Subject: QR-guided vehicles for moving small racks

We run our own parts warehouses and maintain the equipment ourselves. Pickers now push racks by hand. We want a driverless floor vehicle that follows QR labels, drives under a rack, jacks it up and carries it. We need about 100 a year and can pay at most €12,000 each.

A loaded rack weighs up to 100 kg. Its centre of gravity lies up to 500 mm above its flat underside and up to 100 mm off its middle. The underside is 440 mm above the floor. Four corner legs leave 900 mm clear both ways, and the rack is 1 m square outside. Carry it at least 25 mm off the floor, and keep the vehicle at least 100 mm from the legs, also while it turns between them. There is one label under the middle of each rack.

The rack must keep its heading while the vehicle turns beneath it, and we also want to turn a rack to face the picker: a quarter turn within 2 seconds, in either direction, without ever having to unwind. Loaded speed is 1 m/s.

Floors are dry concrete with joints that step up to 4 mm. One charge must last an 8-hour shift. Our charging points supply 24 V at 40 A and are planned for an average use of 120 W per vehicle.

People walk in the same aisles, so ISO 3691-4 applies. With the rack raised, no hand may reach moving machinery from above, and drips from a rack must stay off the electrics.

Our fitters have ordinary hand tools and a workshop hoist that is limited to 150 kg. They should change a battery in 10 minutes without taking the body off. Wearing parts should be catalogue items, with as few different spares as possible, because we pay for every repair and every hour of standstill.

# The design

**What the racks and floors ask**

The rack fixes the height. Anything under 440 mm passes beneath it, and the lift must cover that gap plus 25 mm. I take a top at 411 mm and a stroke of 60 mm. The raised top is at 471 mm, so the rack hangs 31 mm clear, or 29 mm where the upper limit switch trips.

I budget 133 kg for the vehicle, so 233 kg rolls when loaded. The lift raises the rack and about 26 kg of its own parts: 126 × 9.81 = 1.24 kN. A rack 100 mm off centre adds 98 N m.

**1. Two driven wheels on the label's cross line**

The vehicle must turn about the label under the rack. Two driven wheels at mid-length do this with two drives. Four omnidirectional wheels would also do it, but need four drives, which cost more to buy and repair.

The body is 750 × 650 mm with 75 mm corners, and 786 mm long over the bumpers. Over the hinge knuckles it is 656 mm wide, which leaves 122 mm to each leg. Its corners sweep a radius of about 500 mm, while the legs' inner corners stand 636 mm from the centre.

**2. Rockers keep the driven wheels down**

If wheels and casters were all fixed to the frame, a 4 mm step under the front casters would lift the driven wheels by about 2.5 mm. So each driven wheel shares a rocker with a rear caster, and two front casters are fixed to the frame.

- The pivot is 135 mm behind the wheel and 160 mm ahead of the caster's swivel, so the wheel takes the larger share. With a centred rack, the driven wheels carry about 37 % of the weight.
- The swing is 4.5° each way, or 11 mm at the wheel. A 12 mm pin in an 18 mm hole ends it.
- With a centred rack, each pivot carries about 620 N at a lever of 20 mm. In the 20 mm pin that gives 16 MPa.

**3. One servo type for four axes**

All axes use one 200 W, 24 V servo with 0.64 N m, 3,000 rpm and a spring brake. This gives one spare motor to stock and one price to negotiate.

| Axis | Needed | Available |
|---|---|---|
| Wheels | 233 kg × 1 m/s² + 46 N rolling = 279 N | 2 × 11.5 N m / 0.075 m = 307 N |
| Lift | 1.24 kN | 2.5 kN rated, 5 kN peak |
| Turn | 17.7 kg m² (rack 100 mm off centre) × 3.1 rad/s² = 55 N m | 60 N m rated, 120 N m peak |

The wheels have 20:1 right-angle reducers. Their own flange bearings carry the wheel, whose middle is only 16 mm outside the flange. The control limits the wheels to 800°/s, which is 1.05 m/s.

**4. Four hanging screws resist an off-centre rack**

A single central screw would leave the 98 N m of an off-centre rack to the guides alone. A scissor with 300 mm arms, folded to 55 mm, would need about 1.24 / tan 10.6° = 6.6 kN at its foot. Four 16 × 5 ball screws at ±105 mm share the load directly and resist tilting.

The screws hang from the lift plate without turning, and their nuts turn in the deck. One toothed belt drives all four, so they stay level. Ball screws run back under load, so the servo's brake holds them: the load puts about 0.07 N m on a 1.3 N m brake. The driver limits the current, because the unrestricted servo would overload the belt. Four 20 mm shafts in ball bushings guide the plate. Stepped ends would make these wearing parts our own, so they are plain catalogue shafts, 172 mm long and tapped M6 at both ends.

**5. A geared ring turns the rack**

A sealed slewing ring takes the tilting moment within a low height. Its 120 teeth and a 20-tooth pinion, after a 20:1 reducer, give 120:1. At 120 N m the tooth force is 120 / 0.15 = 800 N. The pinion is case-hardened 16MnCr5.

The 580 mm disc carries nothing electrical, so it can turn endlessly without a slip ring.

**6. The roof stays shut while the disc rises**

A bellows would wind up under an endlessly turning disc. A rigid apron, 64 mm high, hangs from the disc's rim and runs in a lip seal in the roof. At full height it still reaches 1 mm below the lip. Drips could pass the gaps round the disc's four covers, so each cover lies on a 1 mm rubber gasket.

**7. Aluminium above, steel below**

The deck, lift plate, carrier and disc are 6061-T6. In steel, the disc would add 14 kg and the lift plate 6 kg, which takes 133 kg past the hoist's limit. The base is 6 mm steel with welded 30 mm square tubes: its weight sits low and isn't jacked up, and it welds cheaply.

**8. Stopping for people**

A laser scanner looks out at each end, with a contact edge below it and a stop button above. A two-channel relay ramps the drives down at 1 m/s². From 1.05 m/s that takes 0.55 m plus 0.1 m of response. A rack reaches 0.11 m past the bumper, so 0.76 m of the 0.9 m stop zone is used, if the floor grips. The relay then removes motor power and the brakes close.

**9. Service through three doors**

The 24 V, 40 Ah battery slides out through the left hatch. The drivers' plugs, fuses and isolator are reached through the right hatch, and the controller is behind the front door. The shell lifts off after the disc is removed, two plugs are pulled and four bolts are undone.

Slings passed under the vehicle may slip, so four M8 swivel lifting eyes come with it. With the disc off, they screw into the carrier's four threads, at least 399 mm above the floor and so above the centre of gravity. Each is to be rated for at least 100 kg with its sling 45° from upright, so that two can carry the vehicle. The frame then hangs from the lift with about 1.1 kN, less than the 1.24 kN that the lift's brake holds under a rack. The lift must be raised before the disc comes off: if its belt or brake fails, the frame then sinks 2 mm onto the upper stops instead of dropping 60 mm.

**Making 100 a year**

- **Shell, frames and trays:** DC01 sheet, laser cut. The body's corners and the roof's collar are rolled; the other bends have 2 mm inner radii. A moulded body would need large tools for only 100 sets a year.
- **Frame and rockers:** S235, cut and welded. The deck rails are faced after welding, so that weld distortion doesn't reach the lift.
- **Deck, lift plate, carrier and disc:** cut from plate. The deck's seats are cut in one set-up, which keeps nuts and guides parallel.
- **Nut housings, spindles and pivot pins:** turned C45, stepped so that shoulders locate the bearings.
- **Wheels:** turned aluminium rims with TPU treads moulded onto them. Six 6 mm plugs of tread carry the torque: at 30 N m each sees 2.6 MPa.
- **Apron and disc covers:** 5052 sheet. The apron is a rolled strip.
- **Bumper rails:** sawn from a 6063 extrusion.
- **Bought:** servos, reducers, screws, bearings, guide shafts, slewing ring, belt, pulleys, casters, gaskets, lifting eyes, battery, drivers, switchgear, sensors and screen.

**Leads**

Motor leads are clipped, with slack at the rockers and lift plate. The door's leads bow over its hinge. The shell's harness ends in one keyed plug behind the door; its charging leads have their own plug at the battery.

**Assembly**

1. Weld and coat the frame; fit front casters and camera.
2. Build the rockers with wheels and gearmotors, and set them on their dowels.
3. Build the lift on the bench. Level the screws, then tension the belt.
4. Add the lift plate. Push the guide shafts up and tighten them where they stand.
5. Fit the slewing ring and carrier, and screw the unit to the frame.
6. Fit trays, electrics and battery; run every motor.
7. Lower the finished shell, plug it in and hang the door.
8. Screw on the disc.

**Check against the brief**

| Target | Verdict |
|---|---|
| Under 440 mm; rack 25 mm clear | Met at 411 mm, and on a level floor at 29 mm. Missed with the front casters up a 4 mm step: the rear legs sink 4 × 365 / 328 = 4.5 mm, to 24.5 mm. Stroke and apron must grow; how far depends on the sag under an off-centre rack, still to be worked out |
| 100 mm from the legs | To be tested: 122 mm straight and about 135 mm turning when centred, so it must drive in within 22 mm of the rack's middle, skew included |
| 100 kg, up to 100 mm off centre | To be tested. With the body's 115 kg centred 250 mm high, a reverse stop tips it at about 180 mm |
| 1 m/s | Met: 1.05 m/s |
| Follow labels; keep the rack's heading | To be tested: a camera reads the labels and a gyro bridges the gaps. The disc turns back at up to 90°/s, so the control must hold the vehicle's own turn to that |
| Quarter turn in 2 s, endless | Met by the drive: 1.5 s at 90°/s with 0.5 s ramps. To be tested is the smooth disc's grip on the rack: at even pressure, 55 N m needs a friction of 55 / (981 × 0.193) = 0.29, and slower ramps that use the full 2 s need about 0.15 |
| 4 mm steps | To be tested |
| 8 hours at 120 W | To be tested when new, missed with age: 24 × 40 / 120 = 8.0 h, with no reserve for ageing. It needs a 50 Ah pack, which at 80 % of its capacity gives 24 × 50 × 0.8 / 120 = 8.0 h, and room for it. That leaves nothing over, so the 120 W must be measured before the pack is chosen |
| 24 V, 40 A charging | Met by the socket's 40 A, not shown for the pack: that is 1 C for 40 Ah, which its maker must allow. The buyer must tell us whether the points reach a LiFePO4 pack's charging voltage, about 29 V; they must also feed the socket's two pilot contacts |
| 150 kg | To be tested: specified at 120 kg; my fuller sum is 133 kg, and a quarter more of the 10 kg battery makes it 135.5 kg before the new scanners and load cells, so the first unit must be weighed. It hangs from four eyes above its centre of gravity |
| ISO 3691-4 | To be tested, and missed with these scanners: they are obstacle scanners with no stated safety level. Safety scanners of performance level d must replace them; their room and price are still open. They can't watch a turning rack's corners, which sweep 707 mm, because its legs pass through their view: racks may turn only at picking places where a fence keeps people out of that sweep and a light curtain at its opening stops the turn in time, over a safety-rated radio link |
| No reach or drips from above | To be tested at the seal and around the disc's covers, which lie on gaskets |
| Battery in 10 minutes | To be tested: six hatch screws, two plugs, four battery screws |
| Ordinary hand tools | Met for battery, disc and shell, which hex keys and spanners serve. Missed for the lift's lock nuts, which need a hook spanner, and for pressed bearings, which need a press: their spares must come fitted to pins, spindles and rollers |
| Catalogue wearing parts, few spares | Missed for the treads, the pinion and the ball screws' tongued ends, which are our own; bearings, belt, guide shafts and casters are bought, and one servo serves all axes. Catalogue drive wheels, pinions and screw ends must take their place; their seats have to be worked out |
| €12,000 | Not costed, which must be done before release; served by the shared servo, two driven wheels and untooled sheet metal, but safety scanners, load cells, radio link and larger battery add to it |

Two weak spots need a cure. A rack near the disc's rim can tip the vehicle: load cells in the lift must keep it from driving when the load's centre is more than 122 mm off the lift axis. A loaded stop needs a floor friction of about 0.33 with the rack centred, and more with it further forward: the stop zone must be set from stops measured on the warehouse floor with the load's centre 122 mm forward.

Standstill for repairs stays open: changing the belt means removing the slewing ring and lift plate, and changing a gearmotor or driver means removing disc and shell. The buyer must say how many hours each may take; if that is too few, the access must be redesigned.

**Open points**

The model that follows doesn't have these changes yet.

- Holding up its release: scanners, guards at the picking places with their radio link, load cells, stop zone, lift stroke and battery, and then the costing.
- Can follow later: the catalogue drive wheels, pinions and screw ends, and the ready-fitted bearing spares.

design.py (build123d, millimetres) builds the pieces and their assembly, and ends with product, the parts list, where each made piece names the folder of its shop programs. Its other words: bodies: what moves as one, the first standing still; joins: how the copies of a body hold; joints: a tree, each at 0 in the pose drawn; stops: copies that meet at the end of a range; couples: gears, screws, belts and cables; rolls: how it runs on the floor; cables: drawn only; order: each copy with the way it comes from, and how far; show: about six seconds of the product at work; along: threaded on before the wire is fixed; carries: the load of its use; yearly: how many are made in a year; spec: the ratings, loads, sizes and flows of such a product; turn: leaves its place by turning; drives: what moves each axis; tools: tool points with their payload; tolerances: datums, sizes and fits that matter, by piece. Part 1 of 4:

FILE: design.py
"""QR-navigated jacking AGV: two driven wheels on rockers, four casters, a four-screw lift and a turning disc. The control door faces +x."""
from functools import cache
from math import acos, asin, atan2, cos, degrees, hypot, pi, radians, sin, tan

from build123d import *


# ---- Shell
LENGTH, WIDTH, CORNER = 750, 650, 75
SKIRT_Z, ROOF_Z, ROOF_EDGE = 38, 405, 1.5
SKIN, BEND_R, DOOR_GAP = 2, 2, 1
OPENING_D, COLLAR_H = 600, 15
SLOT_Z0, SLOT_Z1, FRONT_SLOT, REAR_SLOT = 83, 132, 89, 78
SLOT_BAY = 53  # the rear slot's back wall steps that far out round each caster
ARCH_R, ARCH_Z, LINER_R, LINER_W = 90, 88, 80, 22
HATCH_L, HATCH_H, HATCH_Z, DOOR_R = 432, 182, 283, 10
HATCH_SCREWS = [(s * x, y) for s in (-1, 1) for x, y in ((152, 84), (209, 52), (209, -47))]
HATCH_HINGES = (-102, 102)
DOOR_L, DOOR_H, DOOR_Z = 426, 240, 268
DOOR_SCREWS = [(x, s * y) for s in (-1, 1) for x, y in ((-90, 113), (90, 113), (206, 99))]
DOOR_HINGES = (-80, 0, 80)
HINGE_L, HINGE_D, HINGE_OFF, LEAF_W, LEAF_T = 27, 6, 4.5, 15, 3
HINGE_HOLE_X, HINGE_HOLE_Y = 6.5, 10.5
JAMB_T, JAMB_IN, JAMB_OUT = 3, 15, 12  # frames behind the doors
PORT_X, PORT_Z, PORT_D, PORT_DEPTH, PORT_FLOOR_D, PORT_WALL = 266, 298, 52, 18, 22, 3
PORT_THREAD, PORT_PITCH, PORT_TAP, PORT_RIM, PORT_SENSOR_L = 12, 1, 12, 4, 45
FAN_Z, FAN_SIZE, FAN_T, FAN_PITCH, VENT_R0, VENT_R1, VENT_WEB = 226, 40, 10, 32, 12, 17, 4
SPEAKER_Z, GRILLE_D, GRILLE_RINGS = 170, 2, ((7, 6), (14, 12), (21, 18))
CHARGE_Y, CHARGE_Z, CHARGE_D = 150, 205, 30  # charging socket in the rear wall
REAR_PANEL_Z, REAR_PANEL_H, REAR_PANEL_DEPTH = 305, 90, 26  # a recess as long as the door's: nothing in it stands out further than the bumper's rail
REAR_STOP_U, RELEASE_U, ANTENNA_U = 140, 60, (-50, -140)  # second emergency stop, brake release and two pucks in that recess
ANTENNA_D, ANTENNA_H, ANTENNA_STUD = 46, 15, 12
LUG_L, LUG_W, LUG_T, LUG_X, LUG_HOLE = 36, 30, 6, 260, 20
LUG_CLEAR, PLAIN_WASHER = 8, (6.4, 12, 1.6)  # the shell is centred on the apron in these holes, and bolted over ISO 7089 washers
BUMPER_Z, BUMPER_L, BUMPER_H, BUMPER_OUT, BUMPER_CURL, RAIL_L = 59, 624, 19, 18, 9, 500
BUMPER_CHAMBER, BUMPER_GROOVE = (13, 5), (11, 1.2)  # the groove: from the wall, deep
RAIL_SCREWS, RAIL_LEAD, RAIL_LEAD_D, GROMMET_D = (-225, -75, 75, 225), -100, 8.5, 7

# ---- Control panel; 22.3 mm holes to IEC 60947-5-1
RECESS_L, RECESS_H, RECESS_DEPTH, RECESS_TILT = 370, 200, 22, 6
SCREEN_L, SCREEN_H, SCREEN_T, SCREEN_V, GLASS_L, GLASS_H = 218, 170, 8, 6, 162, 122
SCREEN_BODY, SCREEN_FIX = (192, 144, 42), (206, 100)
SCREEN_PLATE, SCREEN_PLATE_FIX = (248, 180, 3), (234, 120)
BUTTON_U, BUTTON_HIGH, BUTTON_LOW, BUTTON_HOLE, BEZEL_H = 151, 20, -58, 22.3, 13
LEGEND_W, LEGEND_H, LEGEND_T = 30, 45, 0.5
GAUGE_V, GAUGE_L, GAUGE_H, GAUGE_PITCH, GAUGE_BODY = 67, 52, 34, 44, (34, 24, 22)
SCANNER_X, SCANNER_D, SCANNER_FIX = 331, 48, (26, 92)
SCANNER_BOX, SCANNER_DROP, SCANNER_PITCH, SCANNER_FLOOR_T, SCANNER_BAY = 56, 37, (24, 36), 3, (78, 124)

# ---- Disc
DISC_D, DISC_T, DISC_TOP, DISC_EDGE = 580, 12, 411, 1.5
CENTRE_D, ROUND_D, ROUND_R, COVER_T, COVER_SINK, COVER_LEDGE, GASKET_T = 180, 78, 135, 3, 3.5, 14, 1
DISC_FIX_R, DISC_RECESS_D, DISC_RECESS = 190, 42, 4
COVER_STUDS, COVER_STUD_IN = {CENTRE_D: 3, ROUND_D: 2}, 8  # the covers guard gears and belt: flush studs under their paint, and nuts under the disc
APRON_H, APRON_LUG, APRON_LUGS, APRON_FIX_R, APRON_TAP = 64, 20, 8, 278, 7.5  # keeps the roof shut under the raised disc
SEAL_TOP, SEAL_H, SEAL_T, SEAL_LIP, SEAL_PRESS = 4, 12, 2, 1.5, 0.3

# ---- Frame
BASE_T, BASE_INSET, CAMERA_HOLE = 6, 4, 110
TUBE, TUBE_WALL, POST_X, POST_Y, REAR_TUBE_X = 30, 3, (-185, 115), 150, -145  # the lift's servo comes out downward behind the rear tube
DECK_RAIL_L, DECK_RAIL_T, DECK_SCREW_X = 430, 10, (-185, -55, 55, 185)
DOWEL_D, DOWEL_L, DOWEL_IN = 6, 16, 10
DECK_TOP, DECK_T, DECK_X0, DECK_X1, DECK_W = 265, 12, -245, 240, 330
TRAY_Z, TRAY_L, TRAY_Y1, TRAY_BACK, TRAY_LIP, TRAY_FIX_Z = 200, 430, 314, 40, 20, 178
PILLAR_D, PILLAR_TAP, PILLAR_X, PILLAR_Y = 16, 16, (-163, 180), 296
RIVET_NUT_D, RIVET_NUT_L = 9, 14

# ---- Wheels
WHEEL_D, WHEEL_W, WHEEL_Y, RIM_D = 150, 40, 268, 134
DISH_D, DISH_STEP, DISH_FLOOR_D, DISH_DEPTH, HUB_D, HUB_T, HUB_BORE, HUB_PCD = 116, 4, 96, 18, 76, 8, 24, 50
RIDGE_H, RIDGE_IN = 2, 6  # holds the tread sideways
TREAD_KEYS, TREAD_KEY_D, TREAD_KEY_DEPTH = 6, 6, 4  # holes in the ridge, which the tread fills to carry the torque
AXLE_Z = WHEEL_D / 2

# ---- Suspension
# The body stands on the two rockers' pivots and on two front casters that are fixed to the frame. The pivots lie nearer to the driven wheels than to the rear casters.
# With 100 kg centred 970 above the floor the driven wheels carry 37 %, and a stop at 1 m/s2 asks the floor for a friction of 0.33.
ARM_Y, ARM_T, PIVOT_X, MOTOR_TILT = 250, 15, -135, 10
REAR_CASTER, FRONT_CASTER = (-295, 200), (215, 104)
TAIL_END, TAIL_H, PAD_LAP = 8, 22, 5  # a rocker's tail, behind its caster's axis and over the pad; the margin for a pad's weld
KNEE_FOOT, KNEE_H, KNEE_NOSE = 20, 25, 30  # a front caster's bracket: behind the cross tube, over the pad, ahead of the caster's axis
CASTER_D, FRONT_CASTER_D = 75, 100  # the front pair takes a 10 mm step from 0.5 m/s
CASTER_HEAD, CASTER_W, CASTER_TRAIL, CASTER_PLATE_T, CASTER_PITCH, CASTER_ROOM = 25, 30, 22, 4, 60, 7
PAD, PAD_T = 80, 8
PIN_D, PIN_COLLAR, PIN_COLLAR_D, PIN_SPIGOT = 20, 6, 34, 9
PIVOT_BEARING = (20, 42, 12)  # 6004
SEAT_W, SEAT_HALF, SEAT_FIX, SEAT_FIX_TAP, SEAT_TOP, SEAT_STACK = 44, 28, (38, 26), 12, 50, 40
SEAT_COVER_D, SEAT_COVER_T, SEAT_COVER_R, SEAT_TAP, SEAT_LIP_D = 62, 3, 25.5, 8, 37
STOP_R, STOP_PIN_D, STOP_PIN_L, STOP_HOLE_D, STOP_PIN_IN = 38, 12, 40, 18, 24
WASHER_D, WASHER_T, WASHER_ROOM, WASHER_SINK, END_TAP = 26, 5, 27, 5.5, 14
FLOAT, SLIP, TIGHT, RING_TIGHT = 0.2, 0.03, 0.03, 0.01  # end float of a bearing pair; clearance of a pilot; interference of a dowel in aluminium, and of a bearing's turning ring
GUARD_R, GUARD_W, GUARD_FOOT, GUARD_FIX = 90, 50, 28, (108, 26)
SWING = 2 * degrees(asin((STOP_HOLE_D - STOP_PIN_D) / 4 / STOP_R))

# ---- Servos of frame 60 and their reducers
SERVO, SERVO_L, SERVO_PILOT, SERVO_PCD, SERVO_FLANGE, SHAFT_D, SHAFT_L = 60, 125, 50, 70, 8, 14, 30
GEARBOX_PILOT, GEARBOX_PCD, SHOULDER_H, KEY_W, KEYWAY_R, SUN_L = 40, 52, 5, 5, 9.3, 48
SHAFT_THREAD, SHAFT_TAP = 5, 12.5  # tapped centre of a reducer's 14 mm shaft, to DIN 332-2
LIFT_GEARBOX_L, LIFT_SHAFT, LIFT_RATIO = 65, 40, 10
TURN_GEARBOX_L, TURN_SHAFT, TURN_RATIO = 80, 30, 20
DRIVE_BOX, DRIVE_DEPTH, DRIVE_AXIS, DRIVE_NECK, DRIVE_RATIO = 80, 74, 40, 90, 20
DRIVE_PILOT, DRIVE_PCD, DRIVE_FLANGE_D, DRIVE_FLANGE_Z = 70, 90, 60, 22

# ---- Lift
STROKE, LEAD, SCREW_XY, SCREW_D, SCREW_L, TONGUE_W, TONGUE_SLOT = 60, 5, 105, 16, 150, 10, 22
PLATE_PLAY = 0.5  # the ball screws find their places in the lift plate, before their end screws are tightened
NUT_D, NUT_L, NUT_FLANGE_D, NUT_FLANGE_T, NUT_PCD = 28, 32, 48, 10, 38  # SFU1605
NUT_BEARING = (25, 47, 12)  # 7005
HOUSING_D, HOUSING_L, HOUSING_FLANGE_D, HOUSING_FLANGE_T, HOUSING_PCD, HOUSING_LIP_D = 56, 22, 82, 6, 70, 42
SPINDLE_HEAD, SPINDLE_TAIL, SPINDLE_BORE, SPINDLE_PITCH = 19, 35, 18, 1.5
BELT_PITCH, BELT_W, BELT_T, BELT_Z, PITCH_LINE = 5, 15, 1.5, 293, 0.57  # HTD 5M
NUT_TEETH, MOTOR_TEETH, GROOVE_D, GROOVE_DEPTH, GROOVE_TIP, PULLEY_H, PULLEY_RIM, PULLEY_RIM_T = 36, 24, 3.3, 2.2, 0.5, 21, 2.5, 1.5
LIFT_MOTOR_X, MOTOR_PLATE, MOTOR_PLATE_FIX, TENSION = -200, (68, 114, 8), (36, 94), 8
JACK_BAR, JACK_FIX_Y, JACK_TAP = (10, 116, 25), 48, 12
IDLER_AT, IDLER_D, IDLER_LIP, IDLER_CAP_T, IDLER_BEARING = (-150, 48), 36, 2, 4, (10, 26, 8)  # 6000
GUIDE_X, GUIDE_D = 180, 20
BUSH_D, BUSH_L, BUSH_FLANGE_D, BUSH_FLANGE_T, BUSH_PCD = 32, 42, 54, 8, 43  # LMF20UU
STOP_WASHER_D = BUSH_D  # the upper stop bears on the rim of a bushing's steel sleeve, outside its seal and cage
LIFT_STOP_Y, BUFFER_H, KEY_HOLE = 116, 8, 8
PLATE_Z, PLATE_T, PLATE_L, PLATE_W = 343, 15, 424, 260
SWITCH_D, SWITCH_HOLE, SWITCH_L, SWITCH_GAP, SWITCH_LEG = 8, 8.5, 40, 1, 30
CAM_D, CAM_NECK, CAM_L, OVERRUN = 42, 10, 18, 2  # each limit switch trips that far ahead of its hard stop

# ---- Turn
MODULE, RING_TEETH, PINION_TEETH, BACKLASH, PINION_W, PINION_HUB_D, PINION_HUB_L = 2.5, 120, 20, 0.1, 20, 24, 11
RING_H, RING_STEP, RING_BORE, RING_RACE, RING_SPIGOT = 22, 4, 186, 244, 3
INNER_PILOT, INNER_PCD, OUTER_PILOT, OUTER_PCD, RING_BOLTS = 196, 218, 252, 274, 8
CARRIER_D, CARRIER_T, CARRIER_ARM_W, CARRIER_ARM_R, FLAG_R = 304, 15, 44, 232, 220
PINION_X = MODULE * (RING_TEETH + PINION_TEETH) / 2

# ---- Electrics
BATTERY, BATTERY_Y, BATTERY_EAR, BATTERY_FIX_Y, BATTERY_PLUG = (344, 122, 130), 232, 24, (0, 40), (110, 50)
DRIVER, DRIVER_X, DRIVER_EAR, GEAR_Y = (28, 90, 80), (-180, -146, -112, -78), 14, -242
DRIVER_PLUG, DRIVER_PLUGS = (20, 18, 12), {"motor": 34, "supply": 11, "bus": -12, "stop": -35}
DIN_X0, DIN_L, DIN_H, DIN_SCREWS = -60, 262, 7.5, (14, 248)  # top-hat rail to EN 60715
DIN_UNITS = {"rear end": (5, 36), "diodes": (6, 48), "terminals": (44, 60), "precharge": (13, 70), "contactor": (36, 62), "isolator": (36, 70), "fuse": (27, 66), "logic fuse": (8, 62),
             "converter": (25, 100), "relay": (45, 112), "front end": (5, 36)}
CLIP, CLIP_T, LARGE_CLIP, SMALL_CLIP = 20, 3, 14, 9.5
CAMERA, CAMERA_H, CAMERA_TOP, CAMERA_PITCH, CAMERA_SPAN, CAMERA_FOOT = 56, 55, 183, 40, 170, 26
CONTROL_Y, CONTROL_GAP, CONTROL_WEB, CONTROL_DROP, CONTROL_FOOT, CONTROL_SCREW_Y = (-262, 128), (-218, -38), 18, 101, 30, (-110, 0, 110)
BOARD_PLUGS = {"supply": (-57, -33), "bus": (-38, -33), "safety": (-18, -33), "camera": (0, -33), "limits": (30, -33), "shell": (-10, 33), "zero": (50, 33)}
BOARD_HOLE = 3.2
BOARD, BOARD_T, BOARD_FIX, BOARD_AT, STANDOFF_L, STANDOFF_D = (150, 84), 1.6, (140, 74), (45, 210), 10, 4.2
SOCKET, SOCKET_AT, SOCKET_PITCH, PLUG_H = (34, 64, 16), (-240, 214), 78, 36
RADIO, RADIO_AT, RADIO_PITCH = (60, 76, 22), (90, 200), 74
CHARGE_RELAY, CHARGE_RELAY_AT, CHARGE_RELAY_PITCH = (36, 44, 32), (-70, CHARGE_Z), 50
EAR_W, EAR_END = 20, 7  # fixing ears of these three
CANOPY_L, CANOPY_W, CANOPY_Z, CANOPY_LAP, CANOPY_PITCH, CANOPY_TAP = 426, 135, 326, 9, 410, 10  # the cable guard, between the driver tray's leads and the turning apron

# ---- Clearance holes, countersinks and counterbores (ISO 273, ISO 10642, ISO 4762), coarse pitches
CLEAR = {3: 3.4, 4: 4.5, 5: 5.5, 6: 6.6, 8: 9}
SINK = {3: 6.7, 5: 11.2, 6: 13.4, 8: 17.9}
CLINCH = {3: (4.2, 6.3, 1.5), 4: (5.4, 7.9, 2), 6: (8.7, 11, 4)}  # self-clinching nuts: hole, body, height
COUNTERBORE = {5: (10, 7), 6: (11, 6.5), 8: (15, 8.5)}
LEAD_IN = 0.5
PITCH = {3: 0.5, 4: 0.7, 5: 0.8, 6: 1, 8: 1.25}

X, Y, Z = Vector(1, 0, 0), Vector(0, 1, 0), Vector(0, 0, 1)
UP = (Align.CENTER, Align.CENTER, Align.MIN)
DOWN = (Align.CENTER, Align.CENTER, Align.MAX)
FLIP = Rot(180, 0, 0)
BASE_Z = SKIRT_Z - BASE_T
DECK_Z = DECK_TOP - DECK_T
PLATE_TOP = PLATE_Z + PLATE_T
CARRIER_Z = PLATE_TOP + RING_STEP + RING_H
PAD_TOP, FRONT_PAD_TOP = (d + CASTER_HEAD + PAD_T - AXLE_Z for d in (CASTER_D, FRONT_CASTER_D))
PAD_OUT = ARM_Y + ARM_T + PAD_LAP - REAR_CASTER[1]
TRAY_Y0 = POST_Y + TUBE / 2
GUIDE_L = PLATE_Z - (DECK_TOP + BUSH_FLANGE_T - BUSH_L) + STROKE
SPINDLE_Z = DECK_TOP + HOUSING_FLANGE_T - FLOAT
NUT_PULLEY_D = round(NUT_TEETH * BELT_PITCH / pi - 2 * PITCH_LINE, 1)
MOTOR_PULLEY_D = round(MOTOR_TEETH * BELT_PITCH / pi - 2 * PITCH_LINE, 1)


# ======== Patterns, places and sketches that several pieces share

def at(origin, way=Z, x=None):
    """A place whose z points along way."""
    return Plane(origin, x_dir=x, z_dir=way).location


def polar(r, angle):
    return r * cos(radians(angle)), r * sin(radians(angle))


def ring(r, count, start=45, z=0):
    return [Pos(*polar(r, start + 360 * k / count), z) for k in range(count)]


def grid(a, b, z=0):
    return [Pos(i * a / 2, j * b / 2, z) for i in (-1, 1) for j in (-1, 1)]


def pair(pitch):
    return [Pos(s * pitch / 2, 0) for s in (-1, 1)]


def on(places, *spots):
    """Each of the spots on each of the places."""
    return [p * s for p in places for s in spots]


def strip(line, plane=Plane.XY):
    """The section of a bent sheet, from its middle line: (corner points, inner radii)."""
    points, radii = line
    with BuildSketch(plane) as s:
        with BuildLine():
            FilletPolyline(*points, radius=[r + SKIN / 2 for r in radii])
        trace(line_width=SKIN)
    return s.sketch


def turned(*points):
    """The half section of a round piece, from (radius, z) points."""
    with BuildSketch(Plane.XZ) as s:
        Polygon(*points, align=None)
    return s.sketch


def hat(half, top, foot, r=BEND_R):
    """Middle line of a top-hat section with that inner half width and height, its feet on 0."""
    a, h = half + SKIN / 2, SKIN / 2
    return [(-a - foot, h), (-a, h), (-a, top + h), (a, top + h), (a, h), (a + foot, h)], [BEND_R, r, r, BEND_R]


def toothed(teeth, z=0, phase=0):
    """Outline of a spur gear with 20 degree involute teeth."""
    r = MODULE * teeth / 2
    base, root, tip = r * cos(radians(20)), r - 1.25 * MODULE, r + MODULE
    involute = lambda a: tan(a) - a
    half = lambda q: degrees(pi / 2 / teeth - BACKLASH / 2 / r + involute(radians(20)) - involute(acos(min(base / q, 1))))
    low = max(base, root)
    levels = (low, (low + tip) / 2, tip)
    edges = []
    for k in range(teeth):
        a = phase + 360 * k / teeth
        rise, fall = ([polar(q, a + s * half(q)) for q in levels] for s in (-1, 1))
        edges += [Edge.make_three_point_arc(*rise), Edge.make_three_point_arc(rise[2], polar(tip, a), fall[2]), Edge.make_three_point_arc(*fall[::-1])]
        edges.append(Edge.make_three_point_arc(fall[0], polar(root, a + 180 / teeth), polar(low, a + 360 / teeth - half(low))) if base > root
                     else Edge.make_line(fall[0], polar(low, a + 360 / teeth - half(low))))
    return Pos(0, 0, z) * Face(Wire(edges))


def countersink(m, depth):
    CounterSinkHole(CLEAR[m] / 2, SINK[m] / 2, depth, 90)


def counterbore(m, depth):
    CounterBoreHole(CLEAR[m] / 2, COUNTERBORE[m][0] / 2, COUNTERBORE[m][1], depth)


def blind_tap(m, depth):
    """A thread of that depth, drilled three pitches deeper."""
    Cylinder(m / 2, depth, align=DOWN, mode=Mode.SUBTRACT)
    Cylinder(round(m - PITCH[m], 1) / 2, depth + 3 * PITCH[m], align=DOWN, mode=Mode.SUBTRACT)


def pocket(d, depth):
    Cylinder(d / 2, depth, align=DOWN, mode=Mode.SUBTRACT)


def lead_in(part, d, z, size=LEAD_IN):
    """Chamfers the round edges of that diameter at that height."""
    chamfer([e for e in part.edges().filter_by(GeomType.CIRCLE) if abs(2 * e.radius - d) < 0.01 and abs(e.arc_center.Z - z) < 0.01], size)


SIDES = [at((0, -WIDTH / 2, 0), -Y, X), at((0, WIDTH / 2, 0), Y, -X)]  # right, left; x along the wall, y up, z outward
ENDS = [at((LENGTH / 2, 0, 0), X, Y), at((-LENGTH / 2, 0, 0), -X, -Y)]  # front, rear
HATCHES = on(SIDES, Pos(0, HATCH_Z))
DOOR = ENDS[0] * Pos(0, DOOR_Z)
HATCH_PINS = [Pos(x, -HATCH_H / 2 - HINGE_OFF) for x in HATCH_HINGES]
DOOR_PINS = [Pos(-DOOR_L / 2 - HINGE_OFF, y) * Rot(0, 0, -90) for y in DOOR_HINGES]
HINGES = on(HATCHES, *HATCH_PINS) + on([DOOR], *DOOR_PINS)
FIXED_LEAF, MOVING_LEAF = ([Pos(x, s * HINGE_HOLE_Y) for x in (-HINGE_HOLE_X, HINGE_HOLE_X)] for s in (-1, 1))
PORTS, FANS, SPEAKERS = ([SIDES[0] * Pos(PORT_X, z), SIDES[1] * Pos(-PORT_X, z)] for z in (PORT_Z, FAN_Z, SPEAKER_Z))
CHARGE, REAR_RECESS = ENDS[1] * Pos(-CHARGE_Y, CHARGE_Z), ENDS[1] * Pos(0, REAR_PANEL_Z)
REAR_STOP, RELEASE, *ANTENNAS = (REAR_RECESS * Pos(u, 0, -REAR_PANEL_DEPTH) for u in (REAR_STOP_U, RELEASE_U, *ANTENNA_U))
RADIO_PLACE, CHARGE_RELAY_PLACE = (ENDS[1] * Pos(*p, -SKIN) * FLIP for p in (RADIO_AT, CHARGE_RELAY_AT))
WALL_STUDS = on([RADIO_PLACE], *pair(RADIO_PITCH)) + on([CHARGE_RELAY_PLACE], *pair(CHARGE_RELAY_PITCH))
BUMPERS = on(ENDS, Pos(0, BUMPER_Z))
LUGS = [Rot(0, 0, a) * Pos(WIDTH / 2 - SKIN, y, SKIRT_Z) for a in (-90, 90) for y in (-LUG_X, LUG_X)]
PANEL_IN_DOOR = Pos(0, 0, -RECESS_DEPTH) * Rot(-RECESS_TILT, 0, 0)
PANEL = DOOR * PANEL_IN_DOOR
BUTTON_SPOTS = [Pos(BUTTON_U, BUTTON_HIGH), Pos(BUTTON_U, BUTTON_LOW), Pos(-BUTTON_U, BUTTON_HIGH), Pos(-BUTTON_U, BUTTON_LOW)]  # stop, start, selector, buzzer
BUTTONS = [PANEL * p * Pos(0, 0, LEGEND_T) for p in BUTTON_SPOTS]
GAUGE_SPOT = Pos(-BUTTON_U, GAUGE_V)
GAUGE_HOLES = pair(GAUGE_PITCH)
SCREEN = PANEL * Pos(0, SCREEN_V)
SCANNERS = [Rot(0, 0, a) * Pos(SCANNER_X, 0, SLOT_Z0) for a in (0, 180)]  # front; rear

PIVOTS = [at((PIVOT_X, -ARM_Y, AXLE_Z), -Y, X), at((PIVOT_X, ARM_Y, AXLE_Z), Y, -X)]  # right, left; z along the pin, y up
SEATS = on(PIVOTS, Pos(0, 0, -PIN_COLLAR))
SEAT_SOLE = Pos(0, SKIRT_Z - AXLE_Z, -SEAT_W / 2) * Rot(90, 0, 0)  # z down
SEAT_HOLES, SEAT_DOWELS = on([SEAT_SOLE], *grid(*SEAT_FIX)), on([SEAT_SOLE], *pair(SEAT_FIX[0]))
DRIVE_IN_ARM = Pos(-PIVOT_X, 0) * Rot(0, 0, MOTOR_TILT)
DRIVES = [PIVOTS[0] * DRIVE_IN_ARM, PIVOTS[1] * Pos(PIVOT_X, 0) * Rot(0, 0, 180 - MOTOR_TILT)]
DRIVE_INPUT = at((DRIVE_NECK, 0, -DRIVE_AXIS), -X, Z)
WHEELS = on(DRIVES, Pos(0, 0, WHEEL_Y - ARM_Y))
CASTER_SIZES = [CASTER_D, CASTER_D, FRONT_CASTER_D, FRONT_CASTER_D]
CASTERS = [Pos(x, s * y, d + CASTER_HEAD) for (x, y), d in ((REAR_CASTER, CASTER_D), (FRONT_CASTER, FRONT_CASTER_D)) for s in (-1, 1)]
REAR_PADS = [CASTERS[0] * Pos(0, 0, PAD_T) * FLIP, CASTERS[1]]
KNEES = [at((FRONT_CASTER[0], s * FRONT_CASTER[1] + ARM_T / 2, AXLE_Z), -Y, X) for s in (-1, 1)]
GUARDS = [Pos(0, s * (WHEEL_Y + GUARD_W / 2), SKIRT_Z) for s in (-1, 1)]
GUARD_HOLES = grid(2 * GUARD_FIX[0], GUARD_FIX[1], SKIN)
CAMERA_HOLES = grid(30, CAMERA_SPAN + CAMERA_FOOT + 2 * SKIN, SKIN)
PILLARS = [Pos(x, s * PILLAR_Y, SKIRT_Z) for s in (-1, 1) for x in PILLAR_X]
POSTS = [at((x, s * POST_Y, SKIRT_Z), Z, X * s) for s in (-1, 1) for x in POST_X]

NUTS = [Pos(i * SCREW_XY, j * SCREW_XY) for i, j in ((-1, -1), (1, -1), (1, 1), (-1, 1))]
GUIDES = grid(2 * GUIDE_X, 2 * SCREW_XY)
LIFT_STOPS = [Pos(0, s * LIFT_STOP_Y) for s in (-1, 1)]
DECK_HOLES = [Pos(x, s * POST_Y) for s in (-1, 1) for x in DECK_SCREW_X]
LIFT_DRIVE = Pos(LIFT_MOTOR_X, 0, DECK_TOP)
DECK_DOWELS = [Pos(0, s * POST_Y) for s in (-1, 1)]
IDLERS = [Pos(IDLER_AT[0], s * IDLER_AT[1]) for s in (1, -1)]
JACK = Pos(DECK_X0, 0, DECK_Z)
JACK_HOLES, JACK_HOLE = [at((0, s * JACK_FIX_Y, DECK_T / 2), -X) for s in (-1, 1)], at((0, 0, DECK_T + MOTOR_PLATE[2] / 2), -X)
TENSION_SCREWS = on([Pos(LIFT_MOTOR_X, 0)], *grid(*MOTOR_PLATE_FIX))
TURN_DRIVE = Pos(PINION_X, 0, PLATE_Z)
INPUTS = [*on(DRIVES, DRIVE_INPUT), LIFT_DRIVE * Pos(0, 0, -LIFT_GEARBOX_L), TURN_DRIVE * Pos(0, 0, -TURN_GEARBOX_L)]  # right wheel, left wheel, lift, turn
MOTORS = [p * Rot(0, 0, a) for p, a in zip(INPUTS, (0, 180, 90, 0))]  # turned for their plugs
FLAG = Pos(*polar(FLAG_R, 45))
APRON_HOLES = ring(APRON_FIX_R, APRON_LUGS, 180 / APRON_LUGS)
SWITCH_BRACKET = Pos(-GUIDE_X - SWITCH_LEG, SCREW_XY, DECK_Z)
SWITCH_HOLES = [Pos(-16, y) for y in (-14, 14)]
SWITCH_DROPS = [DECK_Z - (PLATE_Z - GUIDE_L + edge) for edge in (OVERRUN - CAM_L, STROKE - OVERRUN - CAM_NECK)]
CONTROL = Pos(DECK_X1 + BEND_R + SKIN, 0, DECK_TOP)
CONTROL_HOLES = [Pos(-20, y) for y in CONTROL_SCREW_Y]
BOARD_ON_PLATE, SOCKET_ON_PLATE = (at((0, y, z - DECK_TOP), X, Y) for y, z in (BOARD_AT, SOCKET_AT))
SOCKET_HOLES = on([Rot(0, 0, 90)], *pair(SOCKET_PITCH))
DRIVERS = [Pos(x, GEAR_Y, TRAY_Z) for x in DRIVER_X]
DRIVER_HOLES = on([Rot(0, 0, 90)], *pair(DRIVER[1] + DRIVER_EAR))
DIN = Pos(DIN_X0, GEAR_Y, TRAY_Z)
DIN_X = {name: DIN_X0 + 1 + sum(w + 1 for w, _ in list(DIN_UNITS.values())[:k]) + size[0] / 2 for k, (name, size) in enumerate(DIN_UNITS.items())}
CANOPY = Pos(0, -DECK_W / 2, DECK_TOP - DECK_T / 2)
CANOPY_HOLES = on(pair(CANOPY_PITCH), at((0, 0, 0), -Y))
PACK = Pos(0, BATTERY_Y, TRAY_Z)
PACK_HOLES = [Pos(s * (BATTERY[0] + BATTERY_EAR) / 2, y) for s in (-1, 1) for y in BATTERY_FIX_Y]

# ---- Middle lines of the bent pieces
RECESS_V = (RECESS_H + SKIN) / 2
RECESS_MID, RECESS_LEAN = -RECESS_DEPTH - SKIN / 2 / cos(radians(RECESS_TILT)), RECESS_V * tan(radians(RECESS_TILT))
RECESS_LINE = [(-RECESS_V, -SKIN), (-RECESS_V, RECESS_MID + RECESS_LEAN), (RECESS_V, RECESS_MID - RECESS_LEAN), (RECESS_V, -SKIN)], [BEND_R] * 2
REAR_PANEL_V, REAR_PANEL_MID = (REAR_PANEL_H + SKIN) / 2, -REAR_PANEL_DEPTH - SKIN / 2
REAR_RECESS_LINE = [(-REAR_PANEL_V, -SKIN), (-REAR_PANEL_V, REAR_PANEL_MID), (REAR_PANEL_V, REAR_PANEL_MID), (REAR_PANEL_V, -SKIN)], [BEND_R] * 2
CANOPY_MID = CANOPY_Z + SKIN / 2 - CANOPY.position.Z
CANOPY_LINE = [(-SKIN / 2, -CANOPY_LAP), (-SKIN / 2, CANOPY_MID), (-CANOPY_W, CANOPY_MID)], [BEND_R]
GUARD_LINE = hat(GUARD_R, AXLE_Z + GUARD_R - SKIRT_Z, GUARD_FOOT, GUARD_R - 5)
CAMERA_LINE = hat(CAMERA_SPAN / 2, CAMERA_TOP - SKIRT_Z, CAMERA_FOOT)
SCANNER_LINE = hat(SCANNER_BOX / 2 + 4, SCANNER_DROP - SCANNER_FLOOR_T, 23)
TRAY_LINE = [(TRAY_Y0 + SKIN / 2, -TRAY_BACK), (TRAY_Y0 + SKIN / 2, -SKIN / 2), (TRAY_Y1 - SKIN / 2, -SKIN / 2), (TRAY_Y1 - SKIN / 2, -TRAY_LIP)], [BEND_R] * 2
CONTROL_LINE = [(-CONTROL_FOOT, SKIN / 2), (-SKIN / 2, SKIN / 2), (-SKIN / 2, -CONTROL_DROP)], [BEND_R]
SWITCH_LINE = [(-26, -SKIN / 2), (-SKIN / 2, -SKIN / 2), (-SKIN / 2, -SWITCH_DROPS[0] - 12)], [BEND_R]


def wall_line(side):
    x, y = -side * (LENGTH - SKIN) / 2, side * (WIDTH - SKIN) / 2
    return [(-x, 0), (-x, y), (x, y), (x, 0)], [CORNER - SKIN] * 2


def hood_line(depth):
    x, z = LENGTH / 2 - depth - SKIN / 2, SLOT_Z1 - SLOT_Z0 + SKIN / 2
    return [(x, -SKIN), (x, z), (LENGTH / 2 - SKIN, z)], [BEND_R]


def slot_wall_line():
    x, y, flat = LENGTH / 2 - REAR_SLOT - SKIN / 2, REAR_CASTER[1], PAD / 2
    half = [(x, y - flat - SLOT_BAY), (x + SLOT_BAY, y - flat), (x + SLOT_BAY, y + flat), (x, y + flat + SLOT_BAY), (x, WIDTH / 2 - SKIN)]
    return [(a, -b) for a, b in half[::-1]] + half, [BEND_R] * 8


# ======== Shell

@cache
def make_wall(side):
    """One half, rolled at its two corners; the seams at front and rear are ground flush. side -1 is the right half; the left one repeats it"""
    with BuildPart() as p:
        extrude(strip(wall_line(side), Plane.XY.offset(SKIRT_Z)), amount=ROOF_Z - SKIN - SKIRT_Z, dir=Z)
        with BuildSketch(Plane.XZ):
            with Locations((0, ARCH_Z)):
                Circle(ARCH_R)
                Rectangle(2 * ARCH_R, ARCH_Z, align=(Align.CENTER, Align.MAX))
            with Locations((LENGTH / 2, (SLOT_Z0 + SLOT_Z1) / 2)):
                Rectangle(2 * FRONT_SLOT, SLOT_Z1 - SLOT_Z0)
            with Locations((-LENGTH / 2, (SLOT_Z0 + SLOT_Z1) / 2)):
                Rectangle(2 * REAR_SLOT, SLOT_Z1 - SLOT_Z0)
            with Locations((0, HATCH_Z)):
                RectangleRounded(HATCH_L + 2 * DOOR_GAP, HATCH_H + 2 * DOOR_GAP, DOOR_R + DOOR_GAP)
                with Locations(*HATCH_PINS):
                    Rectangle(HINGE_L + 2, HINGE_D + 2)
            with Locations((PORT_X, PORT_Z)):
                Circle(PORT_D / 2 + 0.2)
            with Locations((PORT_X, FAN_Z)):
                Circle(VENT_R1)
                Circle(VENT_R0, mode=Mode.SUBTRACT)
                with PolarLocations(0, 2, angular_range=180):
                    Rectangle(FAN_SIZE, VENT_WEB, mode=Mode.SUBTRACT)
                with GridLocations(FAN_PITCH, FAN_PITCH, 2, 2):
                    Circle(CLEAR[3] / 2)
            with Locations((PORT_X, SPEAKER_Z)):
                Circle(GRILLE_D / 2)
                for r, count in GRILLE_RINGS:
                    with PolarLocations(r, count):
                        Circle(GRILLE_D / 2)
        extrude(amount=WIDTH, both=True, mode=Mode.SUBTRACT)
        with BuildSketch(Plane(DOOR)):
            RectangleRounded(DOOR_L + 2 * DOOR_GAP, DOOR_H + 2 * DOOR_GAP, DOOR_R + DOOR_GAP)
            with Locations(*DOOR_PINS):
                Rectangle(HINGE_L + 2, HINGE_D + 2)
        extrude(amount=-SKIN, mode=Mode.SUBTRACT)
        with BuildSketch(Plane(REAR_RECESS)):
            RectangleRounded(RECESS_L, REAR_PANEL_H, 1)
        extrude(amount=-SKIN, mode=Mode.SUBTRACT)
        with Locations(*on(HINGES, *FIXED_LEAF)):
            countersink(3, SKIN)
        with Locations(*on(BUMPERS, *[Pos(x, 0) for x in RAIL_SCREWS])):
            pocket(CLINCH[3][0], SKIN)
        with Locations(*on(BUMPERS, Pos(RAIL_LEAD, 0))):
            pocket(GROMMET_D, SKIN)
        for places, d in (([CHARGE], CHARGE_D + 0.5), (WALL_STUDS, 4)):
            with Locations(*places):
                Hole(d / 2, SKIN)
    return p.part


@cache
def make_roof():
    with BuildPart() as p:
        with BuildSketch():
            RectangleRounded(LENGTH, WIDTH, CORNER)
            Circle(OPENING_D / 2, mode=Mode.SUBTRACT)
        extrude(amount=SKIN)
        fillet(p.faces().sort_by(Axis.Z)[-1].outer_wire().edges(), ROOF_EDGE)
    return p.part


@cache
def make_roof_collar():
    with BuildPart() as p:
        with BuildSketch():
            Circle(OPENING_D / 2 + SKIN)
            Circle(OPENING_D / 2, mode=Mode.SUBTRACT)
        extrude(amount=COLLAR_H)
    return p.part


def slot_plan(rear):
    """The rear slot's floor and ceiling end on the middle line of its back wall."""
    with BuildSketch() as s:
        if rear:
            points, radii = slot_wall_line()
            with BuildLine():
                FilletPolyline(*points, radius=[r + SKIN / 2 for r in radii])
                Polyline(points[-1], (LENGTH, WIDTH), (LENGTH, -WIDTH), points[0])
            make_face()
        else:
            with Locations((LENGTH / 2, 0)):
                Rectangle(2 * FRONT_SLOT, WIDTH)
        RectangleRounded(LENGTH - 2 * SKIN, WIDTH - 2 * SKIN, CORNER - SKIN, mode=Mode.INTERSECT)
    return s.sketch


@cache
def make_slot_floor(rear):
    with BuildPart() as p:
        extrude(slot_plan(rear), amount=SCANNER_FLOOR_T, dir=Z)
        with Locations((SCANNER_X, 0)):
            Hole(SCANNER_D / 2 + 3)
            with Locations(*grid(*SCANNER_FIX)):
                Hole(3 / 2)
    return p.part


@cache
def make_slot_hood(depth):
    """Back wall and ceiling of the front slot."""
    with BuildPart() as p:
        extrude(strip(hood_line(depth), Plane.XZ), amount=WIDTH / 2, both=True)
        with BuildSketch():
            RectangleRounded(LENGTH - 2 * SKIN, WIDTH - 2 * SKIN, CORNER - SKIN)
        extrude(amount=SLOT_Z1, both=True, mode=Mode.INTERSECT)
    return p.part


@cache
def make_rear_slot_wall():
    """With a bay for each caster"""
    with BuildPart() as p:
        extrude(strip(slot_wall_line()), amount=SLOT_Z1 - SLOT_Z0, dir=Z)
    return p.part


@cache
def make_rear_slot_hood():
    with BuildPart() as p:
        extrude(slot_plan(rear=True), amount=SKIN, dir=Z)
    return p.part


@cache
def make_rear_recess():
    """Carries the second emergency stop, the brake release and the antennas"""
    with BuildPart() as p:
        extrude(strip(REAR_RECESS_LINE, Plane.YZ), amount=RECESS_L / 2, both=True)
        for places, d in (((REAR_STOP_U, RELEASE_U), BUTTON_HOLE), (ANTENNA_U, PORT_THREAD + 0.5)):
            with Locations(*[(u, 0) for u in places]):
                Hole(d / 2)
    return p.part


@cache
def make_rear_cheek():
    with BuildPart() as p:
        with Locations((0, -SKIN)):
            Box(REAR_PANEL_H + 2 * SKIN, REAR_PANEL_DEPTH, SKIN, align=(Align.CENTER, Align.MAX, Align.MIN))
    return p.part


@cache
def make_shell_lug():
    with BuildPart() as p:
        Box(LUG_W, LUG_L, LUG_T, align=(Align.MAX, Align.CENTER, Align.MIN))
        fillet(p.edges().filter_by(Axis.Z).group_by(Axis.X)[0], 6)
        with Locations((-LUG_HOLE, 0)):
            Hole(6 / 2)
    return p.part


@cache
def make_hatch_frame():
    """Open at the hinge side, so that the battery slides out over the sill."""
    with BuildPart() as p:
        with BuildSketch():
            RectangleRounded(HATCH_L + 2 * JAMB_OUT, HATCH_H + 2 * JAMB_OUT, DOOR_R)
            RectangleRounded(HATCH_L - 2 * JAMB_IN, HATCH_H - 2 * JAMB_IN, 5, mode=Mode.SUBTRACT)
            with Locations((0, -HATCH_H / 2)):
                Rectangle(2 * HATCH_L, 2 * JAMB_IN + 10, mode=Mode.SUBTRACT)
        extrude(amount=JAMB_T)
        with Locations(*HATCH_SCREWS):
            Hole(3 / 2)
    return p.part


@cache
def make_door_frame():
    with BuildPart() as p:
        with BuildSketch():
            RectangleRounded(DOOR_L + 2 * JAMB_OUT, DOOR_H + 2 * JAMB_OUT, DOOR_R)
            RectangleRounded(DOOR_L - 2 * JAMB_IN, DOOR_H - 2 * JAMB_IN, 5, mode=Mode.SUBTRACT)
            with Locations((-DOOR_L / 2, 0)):
                Rectangle(2 * JAMB_IN + 10, 2 * DOOR_H, mode=Mode.SUBTRACT)
        extrude(amount=JAMB_T)
        with Locations(*DOOR_SCREWS):
            Hole(3 / 2)
    return p.part


@cache
def make_arch_liner():
    with BuildPart() as p:
        with BuildSketch():
            for r, mode in ((LINER_R + LINER_W, Mode.ADD), (LINER_R, Mode.SUBTRACT)):
                Circle(r, mode=mode)
                Rectangle(2 * r, ARCH_Z, align=(Align.CENTER, Align.MAX), mode=mode)
            with Locations((0, SKIRT_Z - ARCH_Z)):
                Rectangle(LENGTH, LENGTH, align=(Align.CENTER, Align.MIN), mode=Mode.INTERSECT)
        extrude(amount=SKIN)
    return p.part


@cache
def make_port_cup():
    r, floor, back, boss = PORT_D / 2, PORT_FLOOR_D / 2, -PORT_DEPTH - PORT_WALL, -PORT_DEPTH - PORT_TAP
    with BuildPart() as p:
        revolve(turned((r - 1, 0), (r, 0), (r, -SKIN), (r + 1.5, -SKIN), (r + 1.5, -SKIN - PORT_RIM), (floor + 4, back), (floor, back), (floor, boss),
                       (PORT_THREAD / 2, boss), (PORT_THREAD / 2, -PORT_DEPTH), (floor, -PORT_DEPTH)), Axis.Z)
    return p.part


@cache
def make_hatch():
    with BuildPart() as p:
        with BuildSketch():
            RectangleRounded(HATCH_L, HATCH_H, DOOR_R)
        extrude(amount=SKIN)
        with Locations((0, 0, SKIN)):
            with Locations(*HATCH_SCREWS, *on(HATCH_PINS, *MOVING_LEAF)):
                countersink(3, SKIN)
    return p.part


@cache
def make_door():
    with BuildPart() as p:
        with BuildSketch():
            RectangleRounded(DOOR_L, DOOR_H, DOOR_R)
            RectangleRounded(RECESS_L, RECESS_H, 1, mode=Mode.SUBTRACT)
        extrude(amount=SKIN)
        with Locations((0, 0, SKIN)):
            with Locations(*DOOR_SCREWS, *on(DOOR_PINS, *MOVING_LEAF)):
                countersink(3, SKIN)
    return p.part


@cache
def make_door_recess():
    """The leaning panel that carries screen, gauge and buttons."""
    with BuildPart() as p:
        extrude(strip(RECESS_LINE, Plane.YZ), amount=RECESS_L / 2, both=True)
        with BuildSketch(Plane(PANEL_IN_DOOR)):
            with Locations((0, SCREEN_V)):
                RectangleRounded(SCREEN_FIX[0] + 14, SCREEN_BODY[1] + 6, 4)
                with Locations(*grid(*SCREEN_PLATE_FIX)):
                    Circle(CLINCH[3][0] / 2)
            with Locations(*BUTTON_SPOTS):
                Circle(BUTTON_HOLE / 2)
            with Locations(GAUGE_SPOT):
                RectangleRounded(GAUGE_BODY[0] + 1, GAUGE_BODY[1] + 1, 1)
                with Locations(*GAUGE_HOLES):
                    Circle(CLINCH[3][0] / 2)
        extrude(amount=-SKIN, mode=Mode.SUBTRACT)
    return p.part


@cache
def make_recess_cheek():
    v, back = RECESS_V + SKIN / 2, RECESS_MID - SKIN / 2
    with BuildPart() as p:
        with BuildSketch():
            Polygon((-v, -SKIN), (-v, back + RECESS_LEAN), (v, back - RECESS_LEAN), (v, -SKIN), align=None)
        extrude(amount=SKIN, dir=Z)
    return p.part


@cache
def make_screen_plate():
    with BuildPart() as p:
        with BuildSketch():
            RectangleRounded(*SCREEN_PLATE[:2], 6)
            RectangleRounded(SCREEN_BODY[0] + 1, SCREEN_BODY[1] + 1, 2, mode=Mode.SUBTRACT)
        extrude(amount=SCREEN_PLATE[2])
        with Locations(*grid(*SCREEN_FIX)):
            Hole(CLEAR[4] / 2)
        with Locations(*grid(*SCREEN_PLATE_FIX, SCREEN_PLATE[2])):
            countersink(3, SCREEN_PLATE[2])
    return p.part


@cache
def make_legend_plate():
    with BuildPart() as p:
        with BuildSketch():
            with Locations((0, (LEGEND_H - LEGEND_W) / 2)):
                s = Rectangle(LEGEND_W, LEGEND_H)
            fillet(s.vertices().group_by(Axis.Y)[0], 10)
            Circle(BUTTON_HOLE / 2, mode=Mode.SUBTRACT)
        extrude(amount=LEGEND_T)
    return p.part


RAIL_SECTION = [(x, y) for half in [[(9, 0), (9, 8), (4.5, 8), (4.5, 6.5), (7.5, 6.5), (7.5, 3)]] for x, y in half + [(-x, y) for x, y in half[::-1]]]


@cache
def make_bumper_rail():
    """C rail for the foot of a contact edge."""
    with BuildPart() as p:
        with BuildSketch(Plane.YZ):
            Polygon(*RAIL_SECTION, align=None)
        extrude(amount=RAIL_L / 2, both=True)
        with Locations(*[(x, 0, 3) for x in RAIL_SCREWS]):
            countersink(3, 3)
        with Locations((RAIL_LEAD, 0)):
            Hole(RAIL_LEAD_D / 2)
    return p.part


@cache
def make_scanner_bracket():
    with BuildPart() as p:
        extrude(strip(SCANNER_LINE, Plane.YZ), amount=22, both=True)
        with Locations(*grid(*SCANNER_FIX)):
            Hole(CLEAR[3] / 2)
        with Locations(*grid(*SCANNER_PITCH)):
            Hole(CLEAR[4] / 2)
    return p.part


# ======== Frame

@cache
def make_base_plate():
    inner = ARM_Y - DRIVE_DEPTH - 4
    with BuildPart() as p:
        with BuildSketch() as s:
            RectangleRounded(LENGTH - 2 * BASE_INSET, WIDTH - 2 * BASE_INSET, CORNER - BASE_INSET)
            Circle(CAMERA_HOLE / 2, mode=Mode.SUBTRACT)
            for c, d in zip(CASTERS, CASTER_SIZES):
                with Locations((c.position.X, c.position.Y)):
                    Circle(CASTER_TRAIL + d / 2 + CASTER_ROOM, mode=Mode.SUBTRACT)
            for side in (-1, 1):
                bay = [(-GUARD_R, WIDTH / 2), (-GUARD_R, ARM_Y - 3), (-44, ARM_Y - 3), (-44, inner), (GUARD_R, inner), (GUARD_R, WIDTH / 2)]
                Polygon(*[(x, side * y) for x, y in bay[::side]], align=None, mode=Mode.SUBTRACT)
            with Locations(*pair(LENGTH)):  # the scanners come out downward
                RectangleRounded(2 * SCANNER_BAY[0], SCANNER_BAY[1], 6, mode=Mode.SUBTRACT)
            fillet([v for v in s.vertices() if abs(v.X) <= GUARD_R and inner <= abs(v.Y) < ARM_Y], 6)
        extrude(amount=BASE_T)
        for places, d in ((on(GUARDS, *GUARD_HOLES) + CAMERA_HOLES, 6), (on(SEATS, *SEAT_HOLES) + PILLARS, CLEAR[6]), (on(SEATS, *SEAT_DOWELS), DOWEL_D + SLIP)):
            with Locations(*[(q.position.X, q.position.Y) for q in places]):
                Hole(d / 2)
        with Locations(*on(LUGS, Pos(-LUG_HOLE, 0))):
            Hole(LUG_CLEAR / 2)
    return p.part


def tube_section():
    with BuildSketch() as s:
        RectangleRounded(TUBE, TUBE, TUBE_WALL)
        Rectangle(TUBE - 2 * TUBE_WALL, TUBE - 2 * TUBE_WALL, mode=Mode.SUBTRACT)
    return s.sketch


POST_L, TUBE_L = DECK_Z - DECK_RAIL_T - SKIRT_Z, 2 * POST_Y - TUBE


@cache
def make_post():
    with BuildPart() as p:
        extrude(tube_section(), amount=POST_L)
        with Locations(at((0, TUBE / 2, TRAY_FIX_Z - SKIRT_Z), Y)):
            pocket(RIVET_NUT_D, TUBE_WALL)
    return p.part


@cache
def make_frame_tube():
    with BuildPart() as p:
        extrude(tube_section(), amount=TUBE_L / 2, both=True)
        with Locations(at((0, TUBE / 2, 0), Y)):
            pocket(CLEAR[4], TUBE_WALL)  # vent for welding
    return p.part


@cache
def make_deck_rail():
    with BuildPart() as p:
        Box(DECK_RAIL_L, TUBE, DECK_RAIL_T, align=UP)
        with Locations(*[(x, 0) for x in DECK_SCREW_X]):
            Hole(6 / 2)
        Hole((DOWEL_D - TIGHT) / 2)
    return p.part


@cache
def make_wheel_guard():
    with BuildPart() as p:
        extrude(strip(GUARD_LINE, Plane.XZ), amount=GUARD_W / 2, both=True)
        with Locations(*GUARD_HOLES):
            pocket(CLEAR[6], SKIN)
    return p.part


@cache
def make_camera_bracket():
    with BuildPart() as p:
        extrude(strip(CAMERA_LINE, Plane.YZ), amount=CAMERA / 2, both=True)
        with Locations(*CAMERA_HOLES):
            pocket(CLEAR[6], SKIN)
        with Locations(*grid(CAMERA_PITCH, CAMERA_PITCH)):
            Hole(CLEAR[4] / 2)
    return p.part


@cache
def make_tray(side):
    """side 1 carries the battery, side -1 the drivers and switchgear. It is drawn as on the left."""
    turn = Rot(0, 0, 0 if side > 0 else 180)
    m, nuts = (6, on([PACK], *PACK_HOLES)) if side > 0 else (4, on(DRIVERS, *DRIVER_HOLES) + [DIN * Pos(x, 0) for x in DIN_SCREWS])
    with BuildPart() as p:
        extrude(strip(TRAY_LINE, Plane.YZ), amount=TRAY_L / 2, both=True)
        with Locations(*[at((side * x, TRAY_Y0 + SKIN, TRAY_FIX_Z - TRAY_Z), Y) for x in POST_X]):
            pocket(CLEAR[6] + 1.4, SKIN)
        with Locations(*[(side * x, PILLAR_Y) for x in PILLAR_X]):
            pocket(6, SKIN)  # flush studs, so that the battery slides over them
        with Locations(*[Pos(0, 0, -TRAY_Z) * turn * q for q in nuts]):
            pocket(CLINCH[m][0], SKIN)
    return p.part


@cache
def make_pillar(length):
    """Round bar, tapped at both ends."""
    with BuildPart() as p:
        Cylinder(PILLAR_D / 2, length, align=UP)
        with Locations(Pos(0, 0, length), FLIP):
            blind_tap(6, PILLAR_TAP)
    return p.part


TRAY_PILLAR_L, LIFT_STOP_L = TRAY_Z - SKIN - SKIRT_Z, PLATE_Z - BUFFER_H - DECK_TOP

@cache
def make_control_plate():
    """Hangs from the deck behind the door; the leads of the board pass through the gap between its two tabs."""
    (y0, y1), (gap0, gap1) = CONTROL_Y, CONTROL_GAP
    with BuildPart() as p:
        extrude(strip(CONTROL_LINE, Plane.XZ.offset(-y0)), amount=y1 - y0, dir=Y)
        with BuildSketch(Plane.YZ):
            with Locations(((gap0 + gap1) / 2, -CONTROL_WEB)):
                RectangleRounded(gap1 - gap0, CONTROL_DROP, 8, align=(Align.CENTER, Align.MAX))
        extrude(amount=-SKIN, mode=Mode.SUBTRACT)
        with Locations(*on(CONTROL_HOLES, Pos(0, 0, SKIN))):
            pocket(CLEAR[6], SKIN)
        with Locations(*on([BOARD_ON_PLATE], *grid(*BOARD_FIX))):
            pocket(STANDOFF_D, SKIN)
        with Locations(*on([SOCKET_ON_PLATE], *SOCKET_HOLES)):
            pocket(CLINCH[4][0], SKIN)
    return p.part


@cache
def make_cable_guard():
    """Stands on the deck's right edge, and roofs the leads of drivers and switchgear where the apron passes over them."""
    with BuildPart() as p:
        extrude(strip(CANOPY_LINE, Plane.YZ), amount=CANOPY_L / 2, both=True)
        fillet(p.edges().filter_by(Axis.Z).group_by(Axis.Y)[0], 10)
        with Locations(*CANOPY_HOLES):
            Hole(CLEAR[5] / 2, SKIN)
    return p.part


@cache
def make_controller_board():
    with BuildPart() as p:
        Box(*BOARD, BOARD_T, align=UP)
        with Locations(*grid(*BOARD_FIX)):
            Hole(BOARD_HOLE / 2)
    return p.part


# ======== Suspension; x along the arm, y up, z along the pivot

def pivot_holes():
    with Locations((0, 0, ARM_T)):
        CounterBoreHole(PIN_D / 2, WASHER_ROOM / 2, WASHER_SINK, ARM_T)
        with Locations((0, STOP_R)):
            Hole(STOP_HOLE_D / 2)


@cache
def make_rocker(hand=1):
    """hand 1 is the right rocker, -1 the left."""
    half, tail = DRIVE_BOX / 2 + 5, REAR_CASTER[0] - PIVOT_X
    nose = [(DRIVE_IN_ARM * Pos(x * half, y * half)).position for x, y in ((-1, -1), (1, -1), (1, 1))]
    with BuildPart() as p:
        with BuildSketch() as s:
            Polygon(*[(v.X, v.Y) for v in nose], (0, 58), (tail - TAIL_END, PAD_TOP + TAIL_H), (tail - TAIL_END, PAD_TOP), (tail + PAD / 2 + PAD_LAP, PAD_TOP), (-25, -24),
                    (-PIVOT_X - half - 20, -24), align=None)
            fillet([v for v in s.vertices() if v.X > tail], 12)
        extrude(amount=ARM_T, dir=Z)
        pivot_holes()
        with Locations(DRIVE_IN_ARM):
            Hole(DRIVE_PILOT / 2)
            with Locations(*ring(DRIVE_PCD / 2, 4, z=ARM_T)):
                counterbore(6, ARM_T)
        if hand < 0:
            mirror(about=Plane.YZ, mode=Mode.REPLACE)
    return p.part


@cache
def make_caster_bracket():
    """Stands on the base, lies on the front cross tube and reaches over a front caster, whose axis is x = 0."""
    back, sole, top = POST_X[1] - TUBE / 2 - FRONT_CASTER[0], SKIRT_Z - AXLE_Z, FRONT_PAD_TOP + KNEE_H
    with BuildPart() as p:
        with BuildSketch() as s:
            Polygon((back - KNEE_FOOT, sole), (back, sole), (back, sole + TUBE), (back + TUBE, sole + TUBE), (-PAD / 2 - PAD_LAP, FRONT_PAD_TOP), (KNEE_NOSE, FRONT_PAD_TOP), (KNEE_NOSE, top - KNEE_H / 2),
                    (-KNEE_NOSE, top), (back + TUBE, top), (back - KNEE_FOOT, sole + TUBE), align=None)
            fillet(s.vertices().group_by(Axis.Y)[-1], 20)
        extrude(amount=ARM_T, dir=Z)
    return p.part


@cache
def make_caster_pad(out=PAD / 2):
    """A rear one reaches further out, under its rocker; the right one is the left one turned over."""
    a = PAD / 2
    with BuildPart() as p:
        with BuildSketch() as s:
            Polygon((-a, -a), (a, -a), (a, out), *[(out - PAD, out)] * (out > a), (-a, a), align=None)
            fillet(s.vertices(), 8)
        extrude(amount=PAD_T, dir=Z)
        with Locations(*grid(CASTER_PITCH, CASTER_PITCH)):
            Hole(6 / 2)
    return p.part


@cache
def make_pivot_seat():
    sole = SKIRT_Z - AXLE_Z
    half = [(SEAT_HALF, sole), (SEAT_HALF, 26), (12, SEAT_TOP)]
    with BuildPart() as p:
        with BuildSketch() as s:
            Polygon(*half, *[(-x, y) for x, y in half[::-1]], align=None)
            fillet([v for v in s.vertices() if v.Y > 0], 8.5)
        extrude(amount=SEAT_W, dir=-Z)
        CounterBoreHole(SEAT_LIP_D / 2, PIVOT_BEARING[1] / 2, SEAT_STACK + FLOAT, SEAT_W)
        lead_in(p, PIVOT_BEARING[1], 0)
        with Locations(*ring(SEAT_COVER_R, 4)):
            blind_tap(3, SEAT_TAP)
        with Locations((0, STOP_R)):
            pocket(STOP_PIN_D - TIGHT, STOP_PIN_IN)
        with Locations(*SEAT_HOLES):
            blind_tap(6, SEAT_FIX_TAP)
        with Locations(*SEAT_DOWELS):
            pocket(DOWEL_D - TIGHT, DOWEL_IN)
    return p.part


@cache
def make_seat_cover():
    with BuildPart() as p:
        Cylinder(SEAT_COVER_D / 2, SEAT_COVER_T, align=UP)
        Hole(PIVOT_BEARING[1] / 2 - 3)
        with Locations(*ring(SEAT_COVER_R, 4, z=SEAT_COVER_T)):
            countersink(3, SEAT_COVER_T)
    return p.part


PIN_END = -PIN_COLLAR - FLOAT - SEAT_STACK + 0.5


@cache
def make_pivot_pin():
    r, slip, collar, shoulder, neck = (PIN_D + RING_TIGHT) / 2, (PIN_D - SLIP) / 2, PIN_COLLAR_D / 2, WASHER_D / 2, -PIN_COLLAR - FLOAT
    with BuildPart() as p:
        revolve(turned((0, PIN_SPIGOT), (slip - 0.5, PIN_SPIGOT), (slip, PIN_SPIGOT - 0.5), (slip, 0), (collar, 0), (collar, 1 - PIN_COLLAR), (shoulder, 1 - PIN_COLLAR), (shoulder, neck),
                       (r, neck), (r, PIN_END + 1), (r - 0.5, PIN_END), (0, PIN_END)), Axis.Z)
        with Locations(Pos(0, 0, PIN_SPIGOT), Pos(0, 0, PIN_END) * FLIP):
            blind_tap(6, END_TAP)
    return p.part


SPACER_L = SEAT_STACK - 2 * PIVOT_BEARING[2]
INNER_SPACER, OUTER_SPACER = (PIN_D + 0.2, 25), (36, PIVOT_BEARING[1] - 0.2)


@cache
def make_spacer(bore, outside):
    with BuildPart() as p:
        Cylinder(outside / 2, SPACER_L, align=UP)
        Hole(bore / 2)
        chamfer(p.edges().filter_by(GeomType.CIRCLE), 0.3)
    return p.part


@cache
def make_end_washer(m=6, d=WASHER_D):
    with BuildPart() as p:
        Cylinder(d / 2, WASHER_T, align=UP)
        lead_in(p, d, WASHER_T)
        with Locations((0, 0, WASHER_T)):
            countersink(m, WASHER_T)
    return p.part


# ======== Wheels; z along the axle, outward

RIM_PILOT = DRIVE_FLANGE_Z - (WHEEL_Y - ARM_Y)
